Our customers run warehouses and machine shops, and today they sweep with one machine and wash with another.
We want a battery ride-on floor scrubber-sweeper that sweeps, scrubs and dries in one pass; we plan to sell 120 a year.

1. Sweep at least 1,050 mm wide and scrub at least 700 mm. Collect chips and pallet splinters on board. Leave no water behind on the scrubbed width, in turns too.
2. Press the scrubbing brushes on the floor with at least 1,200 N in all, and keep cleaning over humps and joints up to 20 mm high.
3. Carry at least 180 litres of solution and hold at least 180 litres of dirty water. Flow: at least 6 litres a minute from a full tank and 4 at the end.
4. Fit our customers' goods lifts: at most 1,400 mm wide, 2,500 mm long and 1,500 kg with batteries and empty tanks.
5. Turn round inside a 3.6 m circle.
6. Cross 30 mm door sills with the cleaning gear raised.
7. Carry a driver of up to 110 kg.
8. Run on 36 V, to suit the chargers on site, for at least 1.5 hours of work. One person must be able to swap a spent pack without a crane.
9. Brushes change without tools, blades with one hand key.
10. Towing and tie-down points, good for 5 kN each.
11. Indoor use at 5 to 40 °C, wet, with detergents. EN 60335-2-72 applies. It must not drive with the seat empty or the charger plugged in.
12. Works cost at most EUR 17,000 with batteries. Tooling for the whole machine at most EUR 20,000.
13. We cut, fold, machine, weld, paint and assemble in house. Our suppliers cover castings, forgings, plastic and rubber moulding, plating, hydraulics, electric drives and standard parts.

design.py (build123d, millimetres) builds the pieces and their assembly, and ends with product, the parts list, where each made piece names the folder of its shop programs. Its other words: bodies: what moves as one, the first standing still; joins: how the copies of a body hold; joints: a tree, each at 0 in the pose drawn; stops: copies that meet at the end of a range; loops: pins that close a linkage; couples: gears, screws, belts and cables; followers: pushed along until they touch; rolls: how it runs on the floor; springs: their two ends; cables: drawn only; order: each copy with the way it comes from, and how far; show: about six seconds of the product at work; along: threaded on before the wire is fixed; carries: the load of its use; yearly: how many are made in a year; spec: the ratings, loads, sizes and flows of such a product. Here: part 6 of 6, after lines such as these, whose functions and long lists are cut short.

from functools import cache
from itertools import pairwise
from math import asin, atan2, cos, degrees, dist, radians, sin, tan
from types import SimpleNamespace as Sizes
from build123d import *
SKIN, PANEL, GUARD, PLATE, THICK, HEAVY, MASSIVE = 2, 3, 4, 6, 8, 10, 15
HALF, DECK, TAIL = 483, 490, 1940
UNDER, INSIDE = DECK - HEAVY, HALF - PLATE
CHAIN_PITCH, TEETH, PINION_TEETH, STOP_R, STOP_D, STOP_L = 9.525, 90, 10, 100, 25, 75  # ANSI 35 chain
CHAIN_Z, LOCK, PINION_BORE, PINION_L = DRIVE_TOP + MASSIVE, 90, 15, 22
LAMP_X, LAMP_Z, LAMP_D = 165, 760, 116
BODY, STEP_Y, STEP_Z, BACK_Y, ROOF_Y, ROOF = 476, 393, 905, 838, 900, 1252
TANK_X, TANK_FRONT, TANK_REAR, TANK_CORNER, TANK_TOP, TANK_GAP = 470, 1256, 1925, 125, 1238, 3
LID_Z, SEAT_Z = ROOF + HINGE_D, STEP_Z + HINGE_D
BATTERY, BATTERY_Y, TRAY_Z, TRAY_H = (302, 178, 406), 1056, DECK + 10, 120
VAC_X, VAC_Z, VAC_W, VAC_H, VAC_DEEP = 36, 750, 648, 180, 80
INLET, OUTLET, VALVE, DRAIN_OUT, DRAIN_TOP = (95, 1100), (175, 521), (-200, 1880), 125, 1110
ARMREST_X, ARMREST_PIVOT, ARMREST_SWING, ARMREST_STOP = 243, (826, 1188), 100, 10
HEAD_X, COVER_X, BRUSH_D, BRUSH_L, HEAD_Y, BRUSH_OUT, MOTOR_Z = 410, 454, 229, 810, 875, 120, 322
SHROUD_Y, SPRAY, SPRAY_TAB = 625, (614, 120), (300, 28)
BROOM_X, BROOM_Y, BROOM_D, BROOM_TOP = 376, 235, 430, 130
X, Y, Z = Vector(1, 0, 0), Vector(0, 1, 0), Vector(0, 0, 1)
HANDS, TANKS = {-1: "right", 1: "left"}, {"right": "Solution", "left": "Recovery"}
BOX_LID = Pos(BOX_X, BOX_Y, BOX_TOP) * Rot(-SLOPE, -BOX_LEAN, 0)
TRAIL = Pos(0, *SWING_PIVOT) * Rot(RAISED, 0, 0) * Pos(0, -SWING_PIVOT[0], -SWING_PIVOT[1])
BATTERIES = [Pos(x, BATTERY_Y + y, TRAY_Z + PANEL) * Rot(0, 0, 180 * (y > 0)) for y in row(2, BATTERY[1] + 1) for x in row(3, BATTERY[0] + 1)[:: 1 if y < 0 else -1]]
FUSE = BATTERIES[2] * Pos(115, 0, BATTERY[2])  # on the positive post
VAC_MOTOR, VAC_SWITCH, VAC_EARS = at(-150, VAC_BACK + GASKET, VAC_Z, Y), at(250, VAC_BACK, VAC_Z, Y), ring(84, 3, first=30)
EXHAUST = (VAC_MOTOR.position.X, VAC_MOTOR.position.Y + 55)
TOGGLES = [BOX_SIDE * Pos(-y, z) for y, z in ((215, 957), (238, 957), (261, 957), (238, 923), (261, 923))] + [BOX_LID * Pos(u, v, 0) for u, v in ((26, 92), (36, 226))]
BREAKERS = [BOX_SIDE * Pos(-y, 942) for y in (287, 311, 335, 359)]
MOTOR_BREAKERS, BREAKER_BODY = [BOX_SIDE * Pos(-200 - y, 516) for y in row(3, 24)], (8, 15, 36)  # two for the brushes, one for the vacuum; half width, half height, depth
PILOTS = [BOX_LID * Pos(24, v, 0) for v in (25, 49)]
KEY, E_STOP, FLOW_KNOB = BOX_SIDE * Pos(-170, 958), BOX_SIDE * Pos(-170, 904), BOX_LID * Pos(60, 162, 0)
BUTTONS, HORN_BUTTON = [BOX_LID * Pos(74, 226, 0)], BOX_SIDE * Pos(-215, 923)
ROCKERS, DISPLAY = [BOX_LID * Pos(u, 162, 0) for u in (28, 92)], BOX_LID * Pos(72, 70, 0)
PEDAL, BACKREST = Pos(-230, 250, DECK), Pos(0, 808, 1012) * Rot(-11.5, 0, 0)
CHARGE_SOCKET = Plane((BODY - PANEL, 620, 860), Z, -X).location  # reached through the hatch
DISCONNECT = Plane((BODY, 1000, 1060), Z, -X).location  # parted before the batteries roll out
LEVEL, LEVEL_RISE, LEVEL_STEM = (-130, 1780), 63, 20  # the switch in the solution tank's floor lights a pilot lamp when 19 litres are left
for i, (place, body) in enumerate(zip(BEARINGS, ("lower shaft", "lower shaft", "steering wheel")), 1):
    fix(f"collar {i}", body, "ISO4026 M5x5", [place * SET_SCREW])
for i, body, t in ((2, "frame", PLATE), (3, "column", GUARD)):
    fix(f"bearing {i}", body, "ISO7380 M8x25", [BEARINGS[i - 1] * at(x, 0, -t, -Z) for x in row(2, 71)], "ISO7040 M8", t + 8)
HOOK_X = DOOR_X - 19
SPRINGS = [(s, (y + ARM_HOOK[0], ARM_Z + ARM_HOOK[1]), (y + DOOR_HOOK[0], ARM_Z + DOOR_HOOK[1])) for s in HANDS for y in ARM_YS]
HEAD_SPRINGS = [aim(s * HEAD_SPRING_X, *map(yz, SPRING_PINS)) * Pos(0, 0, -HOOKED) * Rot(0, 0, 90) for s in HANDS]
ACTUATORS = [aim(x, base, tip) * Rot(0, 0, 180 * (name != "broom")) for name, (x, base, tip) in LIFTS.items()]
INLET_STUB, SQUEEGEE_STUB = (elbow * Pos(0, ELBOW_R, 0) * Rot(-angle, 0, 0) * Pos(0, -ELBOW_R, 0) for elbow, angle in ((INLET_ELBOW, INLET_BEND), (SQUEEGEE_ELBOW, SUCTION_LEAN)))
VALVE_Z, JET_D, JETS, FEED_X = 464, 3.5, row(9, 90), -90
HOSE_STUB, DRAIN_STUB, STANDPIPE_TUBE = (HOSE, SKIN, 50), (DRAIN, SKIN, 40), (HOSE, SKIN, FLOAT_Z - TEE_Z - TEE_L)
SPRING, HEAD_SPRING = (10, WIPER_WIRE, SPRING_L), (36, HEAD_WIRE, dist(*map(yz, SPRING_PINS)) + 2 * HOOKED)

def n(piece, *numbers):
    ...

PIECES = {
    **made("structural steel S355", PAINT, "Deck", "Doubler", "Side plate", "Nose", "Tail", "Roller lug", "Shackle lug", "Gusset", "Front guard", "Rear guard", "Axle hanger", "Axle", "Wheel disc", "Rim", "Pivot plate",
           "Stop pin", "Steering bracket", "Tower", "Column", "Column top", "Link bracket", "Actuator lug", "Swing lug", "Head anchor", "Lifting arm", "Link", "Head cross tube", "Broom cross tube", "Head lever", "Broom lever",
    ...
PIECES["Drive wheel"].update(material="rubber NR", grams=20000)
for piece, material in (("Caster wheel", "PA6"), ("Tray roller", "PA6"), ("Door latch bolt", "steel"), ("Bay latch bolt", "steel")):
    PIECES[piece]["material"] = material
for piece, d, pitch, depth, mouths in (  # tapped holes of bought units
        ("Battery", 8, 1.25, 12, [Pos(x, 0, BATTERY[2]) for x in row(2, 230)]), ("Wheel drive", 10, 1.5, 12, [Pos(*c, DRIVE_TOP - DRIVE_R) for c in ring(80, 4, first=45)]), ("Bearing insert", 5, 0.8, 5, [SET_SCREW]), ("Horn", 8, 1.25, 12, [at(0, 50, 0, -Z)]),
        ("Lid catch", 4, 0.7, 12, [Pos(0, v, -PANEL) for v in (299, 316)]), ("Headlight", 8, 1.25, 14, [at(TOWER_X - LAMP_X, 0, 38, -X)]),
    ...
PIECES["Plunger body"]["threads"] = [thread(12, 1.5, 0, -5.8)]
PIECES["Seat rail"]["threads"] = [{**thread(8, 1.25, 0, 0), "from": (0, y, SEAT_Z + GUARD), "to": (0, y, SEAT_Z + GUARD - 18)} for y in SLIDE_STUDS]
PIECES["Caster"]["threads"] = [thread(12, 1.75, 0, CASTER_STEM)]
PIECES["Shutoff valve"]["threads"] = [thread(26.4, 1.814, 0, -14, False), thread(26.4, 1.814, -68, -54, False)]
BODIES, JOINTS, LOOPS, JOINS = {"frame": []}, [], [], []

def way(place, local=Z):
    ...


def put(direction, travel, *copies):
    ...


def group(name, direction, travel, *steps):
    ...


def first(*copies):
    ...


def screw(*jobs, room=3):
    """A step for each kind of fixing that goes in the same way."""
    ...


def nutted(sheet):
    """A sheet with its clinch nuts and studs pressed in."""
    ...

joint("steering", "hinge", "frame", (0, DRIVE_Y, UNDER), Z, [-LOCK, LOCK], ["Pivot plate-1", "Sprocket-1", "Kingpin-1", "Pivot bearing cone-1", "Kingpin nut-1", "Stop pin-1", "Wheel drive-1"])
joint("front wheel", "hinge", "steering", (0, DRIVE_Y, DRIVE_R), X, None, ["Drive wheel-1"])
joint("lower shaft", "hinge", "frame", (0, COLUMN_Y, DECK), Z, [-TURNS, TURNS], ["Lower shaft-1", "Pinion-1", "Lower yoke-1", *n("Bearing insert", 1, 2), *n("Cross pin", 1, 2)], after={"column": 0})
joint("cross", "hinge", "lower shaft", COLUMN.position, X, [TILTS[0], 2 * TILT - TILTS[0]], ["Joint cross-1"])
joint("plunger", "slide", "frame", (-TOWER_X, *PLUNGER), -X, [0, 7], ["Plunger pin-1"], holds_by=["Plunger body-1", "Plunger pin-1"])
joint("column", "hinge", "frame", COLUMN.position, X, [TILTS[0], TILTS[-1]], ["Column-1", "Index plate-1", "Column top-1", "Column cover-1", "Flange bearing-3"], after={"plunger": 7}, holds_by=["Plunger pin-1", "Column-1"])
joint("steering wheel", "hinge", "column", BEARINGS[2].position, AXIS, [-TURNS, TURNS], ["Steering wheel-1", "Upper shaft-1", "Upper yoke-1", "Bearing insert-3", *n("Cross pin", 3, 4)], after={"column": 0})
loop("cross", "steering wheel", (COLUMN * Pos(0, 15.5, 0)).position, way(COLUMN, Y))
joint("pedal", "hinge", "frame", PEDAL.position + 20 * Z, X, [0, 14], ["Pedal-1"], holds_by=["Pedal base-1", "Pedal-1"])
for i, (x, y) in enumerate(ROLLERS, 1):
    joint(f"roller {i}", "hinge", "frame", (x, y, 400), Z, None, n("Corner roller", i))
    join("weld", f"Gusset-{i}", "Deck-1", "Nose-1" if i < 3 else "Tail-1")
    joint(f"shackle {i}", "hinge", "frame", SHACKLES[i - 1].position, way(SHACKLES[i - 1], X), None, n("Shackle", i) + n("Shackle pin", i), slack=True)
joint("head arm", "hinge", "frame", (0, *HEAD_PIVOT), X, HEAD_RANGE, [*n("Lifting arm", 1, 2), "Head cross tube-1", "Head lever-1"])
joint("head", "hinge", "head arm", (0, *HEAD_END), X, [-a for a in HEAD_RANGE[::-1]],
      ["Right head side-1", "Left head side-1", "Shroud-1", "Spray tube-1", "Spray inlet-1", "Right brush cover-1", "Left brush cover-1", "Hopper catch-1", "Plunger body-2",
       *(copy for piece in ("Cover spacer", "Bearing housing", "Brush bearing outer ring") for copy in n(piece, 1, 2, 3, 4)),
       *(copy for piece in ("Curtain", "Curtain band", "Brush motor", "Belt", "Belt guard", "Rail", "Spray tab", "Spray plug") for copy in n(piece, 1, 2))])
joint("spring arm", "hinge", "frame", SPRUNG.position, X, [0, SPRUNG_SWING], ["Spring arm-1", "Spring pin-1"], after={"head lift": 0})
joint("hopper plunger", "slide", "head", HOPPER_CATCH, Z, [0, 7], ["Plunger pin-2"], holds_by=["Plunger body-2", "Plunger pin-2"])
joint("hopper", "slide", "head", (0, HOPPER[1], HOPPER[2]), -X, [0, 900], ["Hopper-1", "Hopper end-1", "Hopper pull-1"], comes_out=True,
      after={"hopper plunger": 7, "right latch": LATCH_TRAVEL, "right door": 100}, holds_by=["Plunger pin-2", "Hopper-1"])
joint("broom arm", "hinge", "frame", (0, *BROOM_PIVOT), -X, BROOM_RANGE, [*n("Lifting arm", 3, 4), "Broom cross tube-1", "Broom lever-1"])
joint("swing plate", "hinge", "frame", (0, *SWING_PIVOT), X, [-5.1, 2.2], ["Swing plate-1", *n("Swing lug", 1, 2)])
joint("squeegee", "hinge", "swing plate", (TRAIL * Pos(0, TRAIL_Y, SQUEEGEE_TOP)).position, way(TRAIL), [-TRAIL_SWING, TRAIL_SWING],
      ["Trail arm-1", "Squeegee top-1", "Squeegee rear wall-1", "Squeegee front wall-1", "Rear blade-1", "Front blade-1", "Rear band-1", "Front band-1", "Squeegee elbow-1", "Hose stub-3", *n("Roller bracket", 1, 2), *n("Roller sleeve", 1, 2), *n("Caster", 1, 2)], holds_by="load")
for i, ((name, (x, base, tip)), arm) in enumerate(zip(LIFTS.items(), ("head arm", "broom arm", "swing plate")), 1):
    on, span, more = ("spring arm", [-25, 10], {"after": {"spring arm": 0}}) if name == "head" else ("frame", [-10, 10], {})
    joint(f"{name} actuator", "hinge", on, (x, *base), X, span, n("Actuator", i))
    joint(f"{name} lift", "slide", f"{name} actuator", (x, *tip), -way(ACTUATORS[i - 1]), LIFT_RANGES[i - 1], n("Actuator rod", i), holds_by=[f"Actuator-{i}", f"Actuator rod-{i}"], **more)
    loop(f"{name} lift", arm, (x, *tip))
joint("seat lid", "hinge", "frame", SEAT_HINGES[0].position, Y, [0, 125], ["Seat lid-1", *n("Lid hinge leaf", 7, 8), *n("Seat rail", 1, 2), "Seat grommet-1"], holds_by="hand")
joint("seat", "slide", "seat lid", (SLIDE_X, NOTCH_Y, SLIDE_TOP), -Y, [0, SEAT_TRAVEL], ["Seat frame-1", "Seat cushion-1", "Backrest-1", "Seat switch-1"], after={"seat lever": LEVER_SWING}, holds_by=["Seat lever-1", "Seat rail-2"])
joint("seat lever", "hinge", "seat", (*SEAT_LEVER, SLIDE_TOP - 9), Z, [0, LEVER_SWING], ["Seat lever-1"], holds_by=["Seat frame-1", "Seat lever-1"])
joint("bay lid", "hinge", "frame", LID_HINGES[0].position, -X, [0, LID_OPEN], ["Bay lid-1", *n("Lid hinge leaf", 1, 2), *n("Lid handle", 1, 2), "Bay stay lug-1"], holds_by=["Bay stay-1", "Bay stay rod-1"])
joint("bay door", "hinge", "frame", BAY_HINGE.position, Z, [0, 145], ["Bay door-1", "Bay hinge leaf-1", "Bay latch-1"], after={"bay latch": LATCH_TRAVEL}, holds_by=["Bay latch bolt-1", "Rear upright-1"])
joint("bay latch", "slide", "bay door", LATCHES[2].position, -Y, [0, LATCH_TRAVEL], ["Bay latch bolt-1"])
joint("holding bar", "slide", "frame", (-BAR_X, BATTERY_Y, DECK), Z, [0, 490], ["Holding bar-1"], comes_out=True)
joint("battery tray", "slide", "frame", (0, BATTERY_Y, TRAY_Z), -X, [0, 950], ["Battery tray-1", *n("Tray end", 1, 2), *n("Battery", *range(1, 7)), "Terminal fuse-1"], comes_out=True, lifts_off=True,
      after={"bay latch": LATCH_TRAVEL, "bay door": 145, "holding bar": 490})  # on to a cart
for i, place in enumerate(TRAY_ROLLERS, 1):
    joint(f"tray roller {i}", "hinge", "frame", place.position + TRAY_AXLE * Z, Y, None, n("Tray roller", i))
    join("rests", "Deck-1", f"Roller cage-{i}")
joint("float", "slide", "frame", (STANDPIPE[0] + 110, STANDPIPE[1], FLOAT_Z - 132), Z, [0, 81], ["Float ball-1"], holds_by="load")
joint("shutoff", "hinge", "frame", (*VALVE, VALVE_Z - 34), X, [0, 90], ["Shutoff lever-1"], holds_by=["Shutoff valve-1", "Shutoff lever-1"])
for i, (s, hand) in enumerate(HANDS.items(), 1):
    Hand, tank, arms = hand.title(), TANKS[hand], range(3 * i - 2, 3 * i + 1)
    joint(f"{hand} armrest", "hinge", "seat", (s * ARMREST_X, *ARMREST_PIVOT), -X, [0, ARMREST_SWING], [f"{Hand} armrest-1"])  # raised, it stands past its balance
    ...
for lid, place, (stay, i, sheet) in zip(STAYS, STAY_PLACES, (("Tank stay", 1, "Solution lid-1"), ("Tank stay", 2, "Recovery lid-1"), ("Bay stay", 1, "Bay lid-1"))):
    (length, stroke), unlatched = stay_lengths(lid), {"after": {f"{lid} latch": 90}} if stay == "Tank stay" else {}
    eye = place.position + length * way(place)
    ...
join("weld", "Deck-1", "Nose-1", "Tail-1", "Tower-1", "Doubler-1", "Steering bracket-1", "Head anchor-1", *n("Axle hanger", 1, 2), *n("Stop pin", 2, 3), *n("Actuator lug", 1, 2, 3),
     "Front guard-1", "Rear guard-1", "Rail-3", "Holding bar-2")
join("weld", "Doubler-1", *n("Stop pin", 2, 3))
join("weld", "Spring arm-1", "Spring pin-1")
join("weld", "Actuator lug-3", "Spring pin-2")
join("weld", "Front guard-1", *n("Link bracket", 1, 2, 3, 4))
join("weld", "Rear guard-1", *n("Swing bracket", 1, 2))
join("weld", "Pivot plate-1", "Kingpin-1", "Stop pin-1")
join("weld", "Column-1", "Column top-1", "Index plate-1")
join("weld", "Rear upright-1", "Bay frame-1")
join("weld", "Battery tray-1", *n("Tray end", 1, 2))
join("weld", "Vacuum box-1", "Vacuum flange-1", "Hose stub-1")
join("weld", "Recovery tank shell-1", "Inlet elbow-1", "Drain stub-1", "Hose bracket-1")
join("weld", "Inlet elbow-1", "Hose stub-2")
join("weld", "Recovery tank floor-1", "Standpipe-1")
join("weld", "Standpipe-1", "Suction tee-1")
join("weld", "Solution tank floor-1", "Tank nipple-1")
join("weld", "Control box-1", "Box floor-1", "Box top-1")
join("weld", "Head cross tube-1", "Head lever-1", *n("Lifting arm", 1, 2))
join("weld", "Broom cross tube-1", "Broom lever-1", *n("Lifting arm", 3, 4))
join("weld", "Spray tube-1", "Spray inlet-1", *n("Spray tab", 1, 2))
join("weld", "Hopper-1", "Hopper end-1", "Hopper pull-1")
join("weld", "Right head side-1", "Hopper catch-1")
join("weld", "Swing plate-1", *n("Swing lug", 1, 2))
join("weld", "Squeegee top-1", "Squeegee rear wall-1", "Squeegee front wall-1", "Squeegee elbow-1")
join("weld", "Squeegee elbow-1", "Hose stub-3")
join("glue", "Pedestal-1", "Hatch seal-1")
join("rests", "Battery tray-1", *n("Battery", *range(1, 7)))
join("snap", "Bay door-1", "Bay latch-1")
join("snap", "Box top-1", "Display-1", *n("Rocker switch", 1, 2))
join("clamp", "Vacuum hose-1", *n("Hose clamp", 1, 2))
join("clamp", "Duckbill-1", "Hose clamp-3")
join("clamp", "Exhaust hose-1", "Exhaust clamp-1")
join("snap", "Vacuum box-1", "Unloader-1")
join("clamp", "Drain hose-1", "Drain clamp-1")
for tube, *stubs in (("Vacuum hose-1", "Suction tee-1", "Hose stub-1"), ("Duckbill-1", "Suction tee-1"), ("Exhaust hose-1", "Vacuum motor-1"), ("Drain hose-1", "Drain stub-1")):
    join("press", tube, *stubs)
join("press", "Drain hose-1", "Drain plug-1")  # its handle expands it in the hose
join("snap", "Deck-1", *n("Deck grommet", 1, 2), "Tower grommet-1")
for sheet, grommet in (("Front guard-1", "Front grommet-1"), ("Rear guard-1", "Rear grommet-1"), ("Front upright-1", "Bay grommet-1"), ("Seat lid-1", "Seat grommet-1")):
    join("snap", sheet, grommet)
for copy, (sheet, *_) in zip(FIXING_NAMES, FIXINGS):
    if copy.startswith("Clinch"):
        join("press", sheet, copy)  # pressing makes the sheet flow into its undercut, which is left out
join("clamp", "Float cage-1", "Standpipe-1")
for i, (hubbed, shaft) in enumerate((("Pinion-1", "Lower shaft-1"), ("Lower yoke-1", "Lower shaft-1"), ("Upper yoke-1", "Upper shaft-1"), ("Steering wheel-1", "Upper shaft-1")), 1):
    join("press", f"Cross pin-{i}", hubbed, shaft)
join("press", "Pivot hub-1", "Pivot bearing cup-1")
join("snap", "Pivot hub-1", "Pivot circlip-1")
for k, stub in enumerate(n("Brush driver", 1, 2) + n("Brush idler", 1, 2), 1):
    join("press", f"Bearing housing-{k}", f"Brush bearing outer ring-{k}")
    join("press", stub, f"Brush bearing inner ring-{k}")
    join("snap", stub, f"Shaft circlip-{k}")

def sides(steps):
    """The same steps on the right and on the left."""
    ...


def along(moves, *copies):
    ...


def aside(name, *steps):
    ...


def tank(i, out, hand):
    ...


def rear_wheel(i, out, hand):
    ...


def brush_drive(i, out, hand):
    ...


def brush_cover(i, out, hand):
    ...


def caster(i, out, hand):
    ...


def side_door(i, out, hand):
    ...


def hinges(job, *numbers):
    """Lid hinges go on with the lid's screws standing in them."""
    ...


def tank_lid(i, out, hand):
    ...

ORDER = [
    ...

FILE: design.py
    put(-Y, 150, *n("Headlight", 1, 2)), *screw("lamps"), put(Z, 100, "Pedal base-1", "Pedal-1"), *screw("pedal"), *sides(rear_wheel),
    # Tanks and battery bay
    *sides(tank), put(-Z, 30, "Shutoff valve-1", "Shutoff lever-1"), put(-Z, 30, "Solenoid valve-1"), put(-Z, 40, "Duckbill-1"),
    {"put": ["Drain hose-1"], "in_place": "threaded"}, {"put": ["Drain clamp-1"], "in_place": "wound"}, put(Z, 50, "Drain plug-1"),
    aside("rear upright", *nutted("Rear upright-1"), put(-Y, 30, "Bay stay-1", "Bay stay rod-1", "Bay stay foot-1"), *screw("bay lid foot"), *group("bay frame", Z, 60, *nutted("Bay frame-1"))),
    put(Z, 800, "@rear upright"), *screw("rear foot"),
    put(Z, 40, *n("Roller cage", *range(1, 9)), *n("Tray roller", *range(1, 9))),
    *group("front upright", Z, 450, *nutted("Front upright-1"), put(-Y, 30, "Bay grommet-1")), *screw("front foot"),
    *group("tray", -X, 1000, first("Battery tray-1"), *sides(lambda i, out, hand: [put(out, 20, f"Tray end-{i}")]), put(Z, 150, *n("Battery", *range(1, 7))), put(Z, 50, "Terminal fuse-1"), *screw("fuse")),
    put(Z, 40, "Holding bar-1"), put(X, 100, "Horn-1"), put(-X, 100, "Charging socket-1"), *screw("horn", "stay", "socket"),
    aside("bay door", first("Bay door-1"), put(X, 30, "Bay hinge-1", "Bay hinge leaf-1"), *screw("bay door"), put(X, 50, "Bay latch-1", "Bay latch bolt-1")), along([-9.5 * Y, -100 * X], "@bay door"), *screw("bay hinge"),
    # Brush head
    *group("spring arm", Z, 100, first("Spring arm-1"), put(X, 70, "Spring pin-1")), *screw("spring arm"), *sides(lambda i, out, hand: [put(out, 40, f"Head spring-{i}")]),
    *group("head", -Z, 700, *nutted("Shroud-1"), *sides(lambda i, out, hand: group(f"{hand} head side", out, 30, first(f"{hand.title()} head side-1"), put(out, 60, *n("Cover spacer", 2 * i - 1, 2 * i)))),
           put(-Z, 60, *n("Rail", 1, 2)), put(-X, 30, "Hopper catch-1"), *sides(brush_drive),
           *group("spray tube", -Y, 50, first("Spray tube-1"), put(Z, 30, "Spray inlet-1"), put(Y, 20, *n("Spray tab", 1, 2)), *sides(lambda i, out, hand: [put(out, 16, f"Spray plug-{i}")])), *screw("spray tube"),
           *group("head arm", Z, 100, first("Head cross tube-1"), put(X, 450, "Head lever-1"), *sides(lambda i, out, hand: [put(out, 30, f"Lifting arm-{i}")])), put(-Y, 200, *n("Link", 1, 2)), *screw("right head", "left head"), *sides(brush_cover),
           put(Z, 100, "Actuator-1", "Actuator rod-1"), *screw("head lift")),
    put(-Z, 60, "Washer M10-1"), *screw("right head arm", "right head link", "left head arm", "left head link", "head actuator"),
    *group("hopper", -X, 1000, first("Hopper-1"), put(X, 20, "Hopper end-1"), put(-X, 20, "Hopper pull-1")), put(Z, 20, "Plunger body-2", "Plunger pin-2"), *sides(lambda i, out, hand: [put(-Z, 50, f"Broom-{i}"), *screw(f"{hand} broom")]),
    # Squeegee
    aside("swing plate", first("Swing plate-1"), put(Z, 30, *n("Swing lug", 1, 2)), put(way(TRAIL, Y), 300, "Trail arm-1"), *screw("trail arm"),
          put(Z, 60, "Actuator-3", "Actuator rod-3"), *screw("squeegee lift")), along([18 * Y, -460 * Z], "@swing plate"),
    *screw("right swing plate", "left swing plate"), *screw("squeegee actuator", room=140), *sides(caster), *screw("casters"),
    *group("squeegee", -Z, 250, first("Squeegee top-1"), put(-Z, 120, "Squeegee rear wall-1"), put(-Z, 120, "Squeegee front wall-1"), put(Z, 30, "Squeegee elbow-1"), put(way(SQUEEGEE_STUB), 30, "Hose stub-3"),
           *(put(d * way(TRAIL, Y), 300, f"{edge} {piece}-1") for edge, d in (("Rear", 1), ("Front", -1)) for piece in ("blade", "band")), *screw("rear blade", "front blade"),
           put(Z, 60, *n("Roller bracket", 1, 2)), *screw("roller brackets"), put(-Z, 150, *n("Roller sleeve", 1, 2)), put(-way(TRAIL), 150, *n("Squeegee roller", 1, 2)), *screw("squeegee rollers")), *screw("squeegee knobs"),
    # Pedestal, controls, lids and doors
    *group("pedestal", Z, 800, *nutted("Pedestal-1"), put(Z, 30, "Hatch seal-1", *n("Lid buffer", *range(3, 9))), *screw("seat buffers"), put(Y, 30, "Vacuum gasket-1"),
           *group("vacuum box", Y, 200, *nutted("Vacuum box-1"), *sides(lambda i, out, hand: [put(out, 20, f"Vacuum box end-{i}")]), put(-Y, 20, "Vacuum flange-1"), put(Y, 30, "Hose stub-1"), put(-Z, 20, "Unloader-1"),
                  put(Y, 30, "Motor gasket-1", "Vacuum switch-1"), put(Y, 30, "Vacuum motor-1"), *screw("vacuum motor")),
           *screw("vacuum box"), put(Y, 60, *n("Lid catch", 1, 2)), *screw("catches")), *screw("pedestal", "bay frame"),
    {"put": ["Vacuum hose-1", "Exhaust hose-1"], "in_place": "threaded"}, {"put": [*n("Hose clamp", 1, 2, 3), "Exhaust clamp-1"], "in_place": "wound"}, put(-Y, 150, "Apron-1"), *screw("apron"),

    *group("box", Z, 600, *nutted("Control box-1"), put(-Z, 20, "Box floor-1"), put(Z, 60, "Box top-1"), along([-16 * way(BOX_LID), 40 * Y - 100 * Z, 150 * X], *n("Pilot lamp", 1, 2)),
           along([-60 * way(BOX_LID), 150 * X], *n("Toggle switch", 6, 7)), along([30 * X, -10 * Y - 100 * Z, 150 * X], *n("Toggle switch", 1, 2, 3, 4, 5), *n("Breaker", 1, 2, 3, 4), "Horn button-1"), put(-X, 40, "Key switch-1", "Emergency stop-1"),
           put(way(BOX_LID), 40, "Flow knob-1", "Start button-1", "Display-1", *n("Rocker switch", 1, 2)), put(X, 150, *n("Brush breaker", 1, 2), "Vacuum breaker-1"), *screw("small switches", "large switches"),
           put(X, 150, "Controller-1", "Contactor-1", "Main breaker-1"), *screw("controller", "contactor")), *screw("box floor"), put(X, 20, "Box cover-1"), *screw("box cover"),
    *hinges("bay lid", 1, 2), *hinges("right lid", 3, 4), *hinges("left lid", 5, 6), *hinges("seat lid", 7, 8), *screw("lid hinges", "seat hinge"),
    *group("bay lid", Z, 200, first("Bay lid-1"), put(-Z, 30, "Bay stay lug-1")), screw("bay lid")[1], along([30 * X, -60 * Z, 600 * X], "Shoulder screw-3"), put(Z, 40, *n("Lid handle", 1, 2)), *sides(tank_lid),
    *group("bay panel", X, 40, first("Bay panel-1"), put(-X, 30, "Battery disconnect-1"), *screw("disconnect")), *screw("bay panel"),
    *group("seat", Z, 600, first("Seat lid-1"), put(Z, 30, "Seat grommet-1"),
           *group("sitting", Z, 30, first("Seat frame-1", *n("Seat rail", 1, 2), "Seat lever-1", "Seat cushion-1", "Backrest-1", "Right armrest-1", "Left armrest-1"), put(-Z, 60, "Seat switch-1"), *screw("seat switch")), *screw("seat")), screw("seat lid")[1], *sides(side_door),
]


def cable(d, finish, *stops, shift=Vector(), ends=None):
    """Through points on the frame, or (body, point) on what moves; ends are the ways that it runs where stubs hold it."""
    stops = [stop if isinstance(stop[0], str) else ("frame", stop) for stop in (s if isinstance(s, tuple) else tuple(s) for s in stops)]
    points = [Vector(p) + shift for _, p in stops]
    legs = [(b - a).normalized() for a, b in pairwise(points)]
    start, end = ends or (legs[0], legs[-1])
    ways = [start, *((u + v).normalized() for u, v in pairwise(legs)), end]
    return {"d": d, "finish": finish, "through": [[body, p, w] for (body, _), p, w in zip(stops, points, ways)]}


def leads(d, *stops):
    return [cable(d, finish, *stops, shift=s * d * Vector(0.4, 0.4, 0.2)) for s, finish in zip(HANDS, ("black rubber", "#b02018 plastic"))]


def spot(place, *local):
    return (place * Pos(*local)).position


def terminal(device, depth, side):
    return [spot(device, 0, 4 * side, -depth - out) for out in (0, 10)]


def motor_leads(breaker, d, *stops):
    """The red one runs through the motor's breaker, before it leaves the control box."""
    y, (line, load) = breaker.position.Y, (terminal(breaker, BREAKER_BODY[2], side) for side in (1, -1))
    return [leads(d, *stops)[0], cable(d, RED, stops[0], (440, 248, 600), (465, y + 15, 560), (452, y, 524), *line[::-1]), cable(d, RED, *load, (455, y + 25, 515), (440, 280, 505), *stops[3:])]


# Harness and hoses
# Their lugs, ties, hose clamps and the slack at the seat and the lifts are left out, and wires that share a loom are drawn on one path
DOWN = [(420, 252, 640), (425, 255, 560), (430, 285, 505), (430, 292, 465)]
FORWARD = DOWN + [(420, 200, 450), (340, 142, 450), (200, 110, 440)]
UP_TOWER = FORWARD + [(110, 26, 442), (55, 26, 448), (45, 42, 475), (45, 42, 520)]
TO_DRIVE = FORWARD[:-1] + [(325, 80, 400), (370, 70, 290), (340, 100, 225), (270, 115, 220), (200, 115, 300), ("steering", (165, 170, 345))]  # a loop that pays out to either lock
ACROSS = DOWN + [(420, 440, 466), (340, 470, 468), (130, 465, 458)]
BACK = ACROSS + [(100, 470, 448), (100, 510, 448), (60, 545, 465), (-80, 580, 468), (-80, 800, 455)]
TO_TAIL = BACK + [(-95, 1240, 412), (-90, 1330, 410)]
PEDESTAL = DOWN[2:] + [(425, 360, 452), (400, 437, 462), (400, 450, 520), (395, 530, 560)]
POSTS = [spot(p, x, 0, BATTERY[2]) for p in BATTERIES for x in (115, -115)]
POSTS = [spot(FUSE, 0, -40, 36)] + [POSTS[i] for i in (5, 2, 3, 0, 1, 10, 11, 8, 9, 6, 7)]
TO_BATTERY = PEDESTAL + [(370, 790, 884), (370, 850, 887), (400, 885, 965)]
POLES = [[spot(DISCONNECT, u, end * v, 12) for v in (100, 75)] for u in (12, -12) for end in (-1, 1)]  # plus and minus, each toward the machine and toward the batteries
CONTROLS, RED = [(BREAKERS[0], 20), (E_STOP, 26), (KEY, 26)], "#b02018 plastic"  # in series, from the main breaker to the controller's logic and the contactor's coil
CABLES = [
    cable(71.5, "black rubber", ("squeegee", spot(SQUEEGEE_STUB, 0, 0, HOSE_STUB[2])), (-50, 2065, 440), (-115, 2095, 635), (-75, 2035, 830), spot(INLET_STUB, 0, 0, HOSE_STUB[2]),
          ends=(way(SQUEEGEE_STUB), -way(INLET_STUB))),  # wire-reinforced, 2.5 in bore; its bow takes up the squeegee's lift and swing
    cable(18, "clear", (*VALVE, VALVE_Z - 149), (*VALVE, 290), (-190, 1800, 280), (-130, 1600, 330), (-90, 1380, 385), (-90, 1280, 393), (-90, 900, 410),
          ("head", (FEED_X, 680, 300)), ("head", (FEED_X, SPRAY[0], 215)), ("head", (FEED_X, SPRAY[0], SPRAY[1] + 38))),  # 1/2 in bore
    cable(3, "stainless steel", (-BODY + 12, 522, 883), (-440, 560, 600), (-380, 720, 540), (-200, 730, 720), ("seat lid", (70, 710, SEAT_Z - GUARD))),  # stay of the seat lid
    *(cable(13, "black rubber", *(("battery tray", p) for p in (a, (a + b) / 2 + 25 * Z, b))) for a, b in zip(POSTS[1::2], POSTS[2::2])),
    cable(13, RED, ("battery tray", POSTS[0]), (420, 1090, 1020), *POLES[1]), cable(13, "black rubber", ("battery tray", POSTS[-1]), (440, 1145, 990), *POLES[3]),
    cable(13, RED, (415, 300, 535), *TO_BATTERY, *POLES[0]), cable(13, "black rubber", *DOWN[:2], *TO_BATTERY, *POLES[2]),
    cable(13, RED, (460, 660, 850), (440, 730, 865), *TO_BATTERY[-3:], *POLES[0]), cable(13, "black rubber", (460, 660, 870), (440, 730, 880), *TO_BATTERY[-3:], *POLES[2]),
    *leads(3, *DOWN[:2], *PEDESTAL, (450, 620, 780), spot(CHARGE_SOCKET, -27.5, 0, 12)),  # the controller won't drive while the charger is plugged in
    *leads(3, *DOWN[:2], *PEDESTAL, (330, 640, 700), *(("seat lid", p) for p in ((290, 660, 895), (20, 660, 895), (0, 660, 912), (0, 658, 926), (0, 700, 932))), ("seat", (20, 650, 932)), ("seat", (0, 618, 932))),  # nor run with the seat empty
    cable(13, RED, (410, 285, 585), (410, 250, 585), (410, 220, 585)), cable(13, RED, (410, 175, 605), (410, 175, 640)),
    cable(2, RED, (415, 300, 605), (450, 300, 630), (450, 308, 900), *terminal(*CONTROLS[0], -1)[::-1]), *(cable(2, RED, *terminal(*a, 1), *terminal(*b, -1)[::-1]) for a, b in pairwise(CONTROLS)),
    cable(2, RED, *terminal(*CONTROLS[-1], 1), (425, 176, 878)), cable(2, RED, *terminal(*CONTROLS[-1], 1), (450, 200, 900), (450, 200, 630), (435, 200, 605)), cable(2, "black rubber", (425, 210, 605), (425, 210, 640)),
    *leads(11, *TO_DRIVE, ("steering", (130, 205, 345))), *leads(3, *TO_DRIVE, ("steering", (150, 222, 308))),  # to the motor, and to the coil that lifts the brake
    *leads(5, *DOWN, (420, 380, 420), ("left mount", (BROOM_X, 380, 350)), ("left mount", (BROOM_X, 380, 309))),
    *leads(5, *ACROSS, (0, 470, 455), (-200, 470, 458), (-340, 470, 466), (-390, 440, 440), ("right mount", (-BROOM_X, 380, 350)), ("right mount", (-BROOM_X, 380, 309))),
    *leads(4, *FORWARD[:-1], (305, 150, 380), (298, 225, 345), ("broom actuator", spot(ACTUATORS[1], 24, 47, 110))),
    *motor_leads(MOTOR_BREAKERS[0], 7, *BACK[:9], (160, 560, 466), (200, 800, 455), ("head", (200, HEAD_Y, MOTOR_Z + 58))),
    *motor_leads(MOTOR_BREAKERS[1], 7, *BACK, (-180, 850, 440), ("head", (-200, HEAD_Y, MOTOR_Z + 58))),
    *leads(3, *TO_TAIL, (-90, 1400, 412), (-135, 1840, 420), (VALVE[0] + 60, VALVE[1], VALVE_Z - 78)), *leads(4, *TO_TAIL, (-30, 1420, 445), (-10, 1640, 400), ("squeegee actuator", spot(ACTUATORS[2], 24, 47, 110))),
    *leads(4, *DOWN[:2], *PEDESTAL, (120, 670, 560), ("head actuator", spot(ACTUATORS[0], -24, 47, 110))),
    *motor_leads(MOTOR_BREAKERS[2], 6, *DOWN[:2], *PEDESTAL, (150, 497, 600), (-60, 497, 600), (-100, 600, 620), (-150, 645, 660), (-150, 645, VAC_Z - 45)),
    *leads(3, *DOWN[:2], *PEDESTAL, (280, 590, 700), spot(VAC_SWITCH, 0, 0, 45)), *leads(3, *TO_TAIL, (-90, 1400, 412), (-125, 1735, 420), (*LEVEL, 450), (*LEVEL, DECK + GUARD - LEVEL_STEM)),
    *leads(3, *DOWN[:2], *PEDESTAL, (150, 497, 590), (-380, 497, 620), (-400, 475, 760), (-BODY + 43, 475, 779)), *leads(3, *UP_TOWER, (45, 150, 560), (-150, 150, 520), spot(PEDAL, 20, -95, 16)),
    *(lead for s in HANDS for lead in leads(3, *UP_TOWER, (45, 50, 680), (40, 130, 715), (s * 50, 145, 740), (s * 150, 140, LAMP_Z), (s * LAMP_X, 83, LAMP_Z))),
    *(lead for depth, devices in ((20, TOGGLES + BREAKERS[1:] + PILOTS + [HORN_BUTTON]), (26, [FLOW_KNOB, *BUTTONS]), (16, ROCKERS + [DISPLAY])) for p in devices
      for lead in leads(2, spot(p, 0, 0, -depth), spot(p, 0, 0, -depth - 8), (425, min(max(p.position.Y, 155), 355), 878))),
]

product = {
    "name": "Ride-on floor scrubber-sweeper",
    "yearly": 120,

    "pieces": PIECES,
    "bodies": BODIES,
    "joins": JOINS,
    "joints": JOINTS,
    "stops": [{"joint": f"{hand} armrest", "at": angle, "between": [f"{hand.title()} armrest-1", "Seat frame-1"]} for hand in HANDS.values() for angle in (0, ARMREST_SWING)],
    "loops": LOOPS,
    "couples": [{"follows": "steering", "drive": "lower shaft", "between": ["Sprocket-1", "Pinion-1"], "belt": "Chain-1", "ratio": PINION_TEETH / TEETH},
                *({"follows": f"{hand} brush", "drive": f"{hand} motor", "between": [f"Brush pulley-{i}", f"Motor pulley-{i}"], "belt": f"Belt-{i}"} for i, hand in enumerate(HANDS.values(), 1))],
    "springs": [{"copy": f"Wiper spring-{k}", "from": [f"wiper arm {k}", [s * HOOK_X, *a]], "to": [f"{HANDS[s]} door", [s * HOOK_X, *b]]} for k, (s, a, b) in enumerate(SPRINGS, 1)]
    + [{"copy": f"Head spring-{i}", "from": ["spring arm", place.position], "to": ["frame", spot(place, 0, 0, HEAD_SPRING[2])]} for i, place in enumerate(HEAD_SPRINGS, 1)],
    "rolls": {"along": [0, -1, 0], "wheels": [["front wheel", "Drive wheel-1"], ["right wheel", "Tyre-1"], ["left wheel", "Tyre-2"]], "driven_by": "front wheel"},
    "carries": [{"on": ["Seat cushion-1"], "newtons": 1200}],
    # The rising head lifts each wiper by its hook
    "followers": [{"joint": f"wiper arm {3 * i - 1}", "between": [f"{hand.title()} wiper hook-1", f"{hand.title()} brush cover-1"], "toward": -1} for i, hand in enumerate(HANDS.values(), 1)],
    "cables": CABLES,
    "order": ORDER,
    "show": [{"light": True, "move": {"squeegee lift": -20.8}, "seconds": 1},
             {"move": {"front wheel": 360, "right broom": 900, "left broom": 900, "right motor": -1400, "left motor": 1400}, "seconds": 2.5, "steady": True},
             {"move": {"lower shaft": 270, "column": 0}, "seconds": 1.2}, {"move": {"head lift": 14, "spring arm": 0, "broom lift": 34, "squeegee lift": 9, "lower shaft": 0, "column": 0}, "seconds": 1},
             {"move": {"head lift": 36.5, "spring arm": 0, "wiper arm 2": 14, "wiper arm 5": 14}, "seconds": 0.7}],  # the head lifts the wipers, which have no drive of their own
    "spec": {"size": [2120, 1228, 1400], "grams": 1228000, "volts": 36,
             "work": [{"drive": "lower shaft", "by": "hand", "out": "steering", "travel": 2 * LOCK},
                      {"drive": "head lift", "by": "motor", "out": "head arm", "travel": 26, "newtons": 32000, "rated": 3500},  # lifts a full hopper as well as the head
                      {"drive": "broom lift", "by": "motor", "out": "broom arm", "travel": 22, "rated": 3500},
                      {"drive": "squeegee lift", "by": "motor", "out": "swing plate", "travel": 7, "rated": 3500}],
             "loads": [{"joint": "steering wheel", "newton_metres": 67}, {"on": "Shackle-1", "newtons": 6000, "way": [0, -1, 0]},
                       *({"on": brush, "newtons": 1000, "way": [0, 0, 1]} for brush in n("Brush", 1, 2))],
             "flows": [{"of": "water", "bar": 0.1, "in": [*VALVE, DECK - 15], "out": [*VALVE, VALVE_Z - 130], "open": {"shutoff": 0}, "shut": {"shutoff": 90}, "bore": 10},
                       {"of": "air", "in": [INLET[0], TANK_REAR + 1, INLET[1]], "out": [*EXHAUST, UNDER - 20], "bore": 35}]},
}
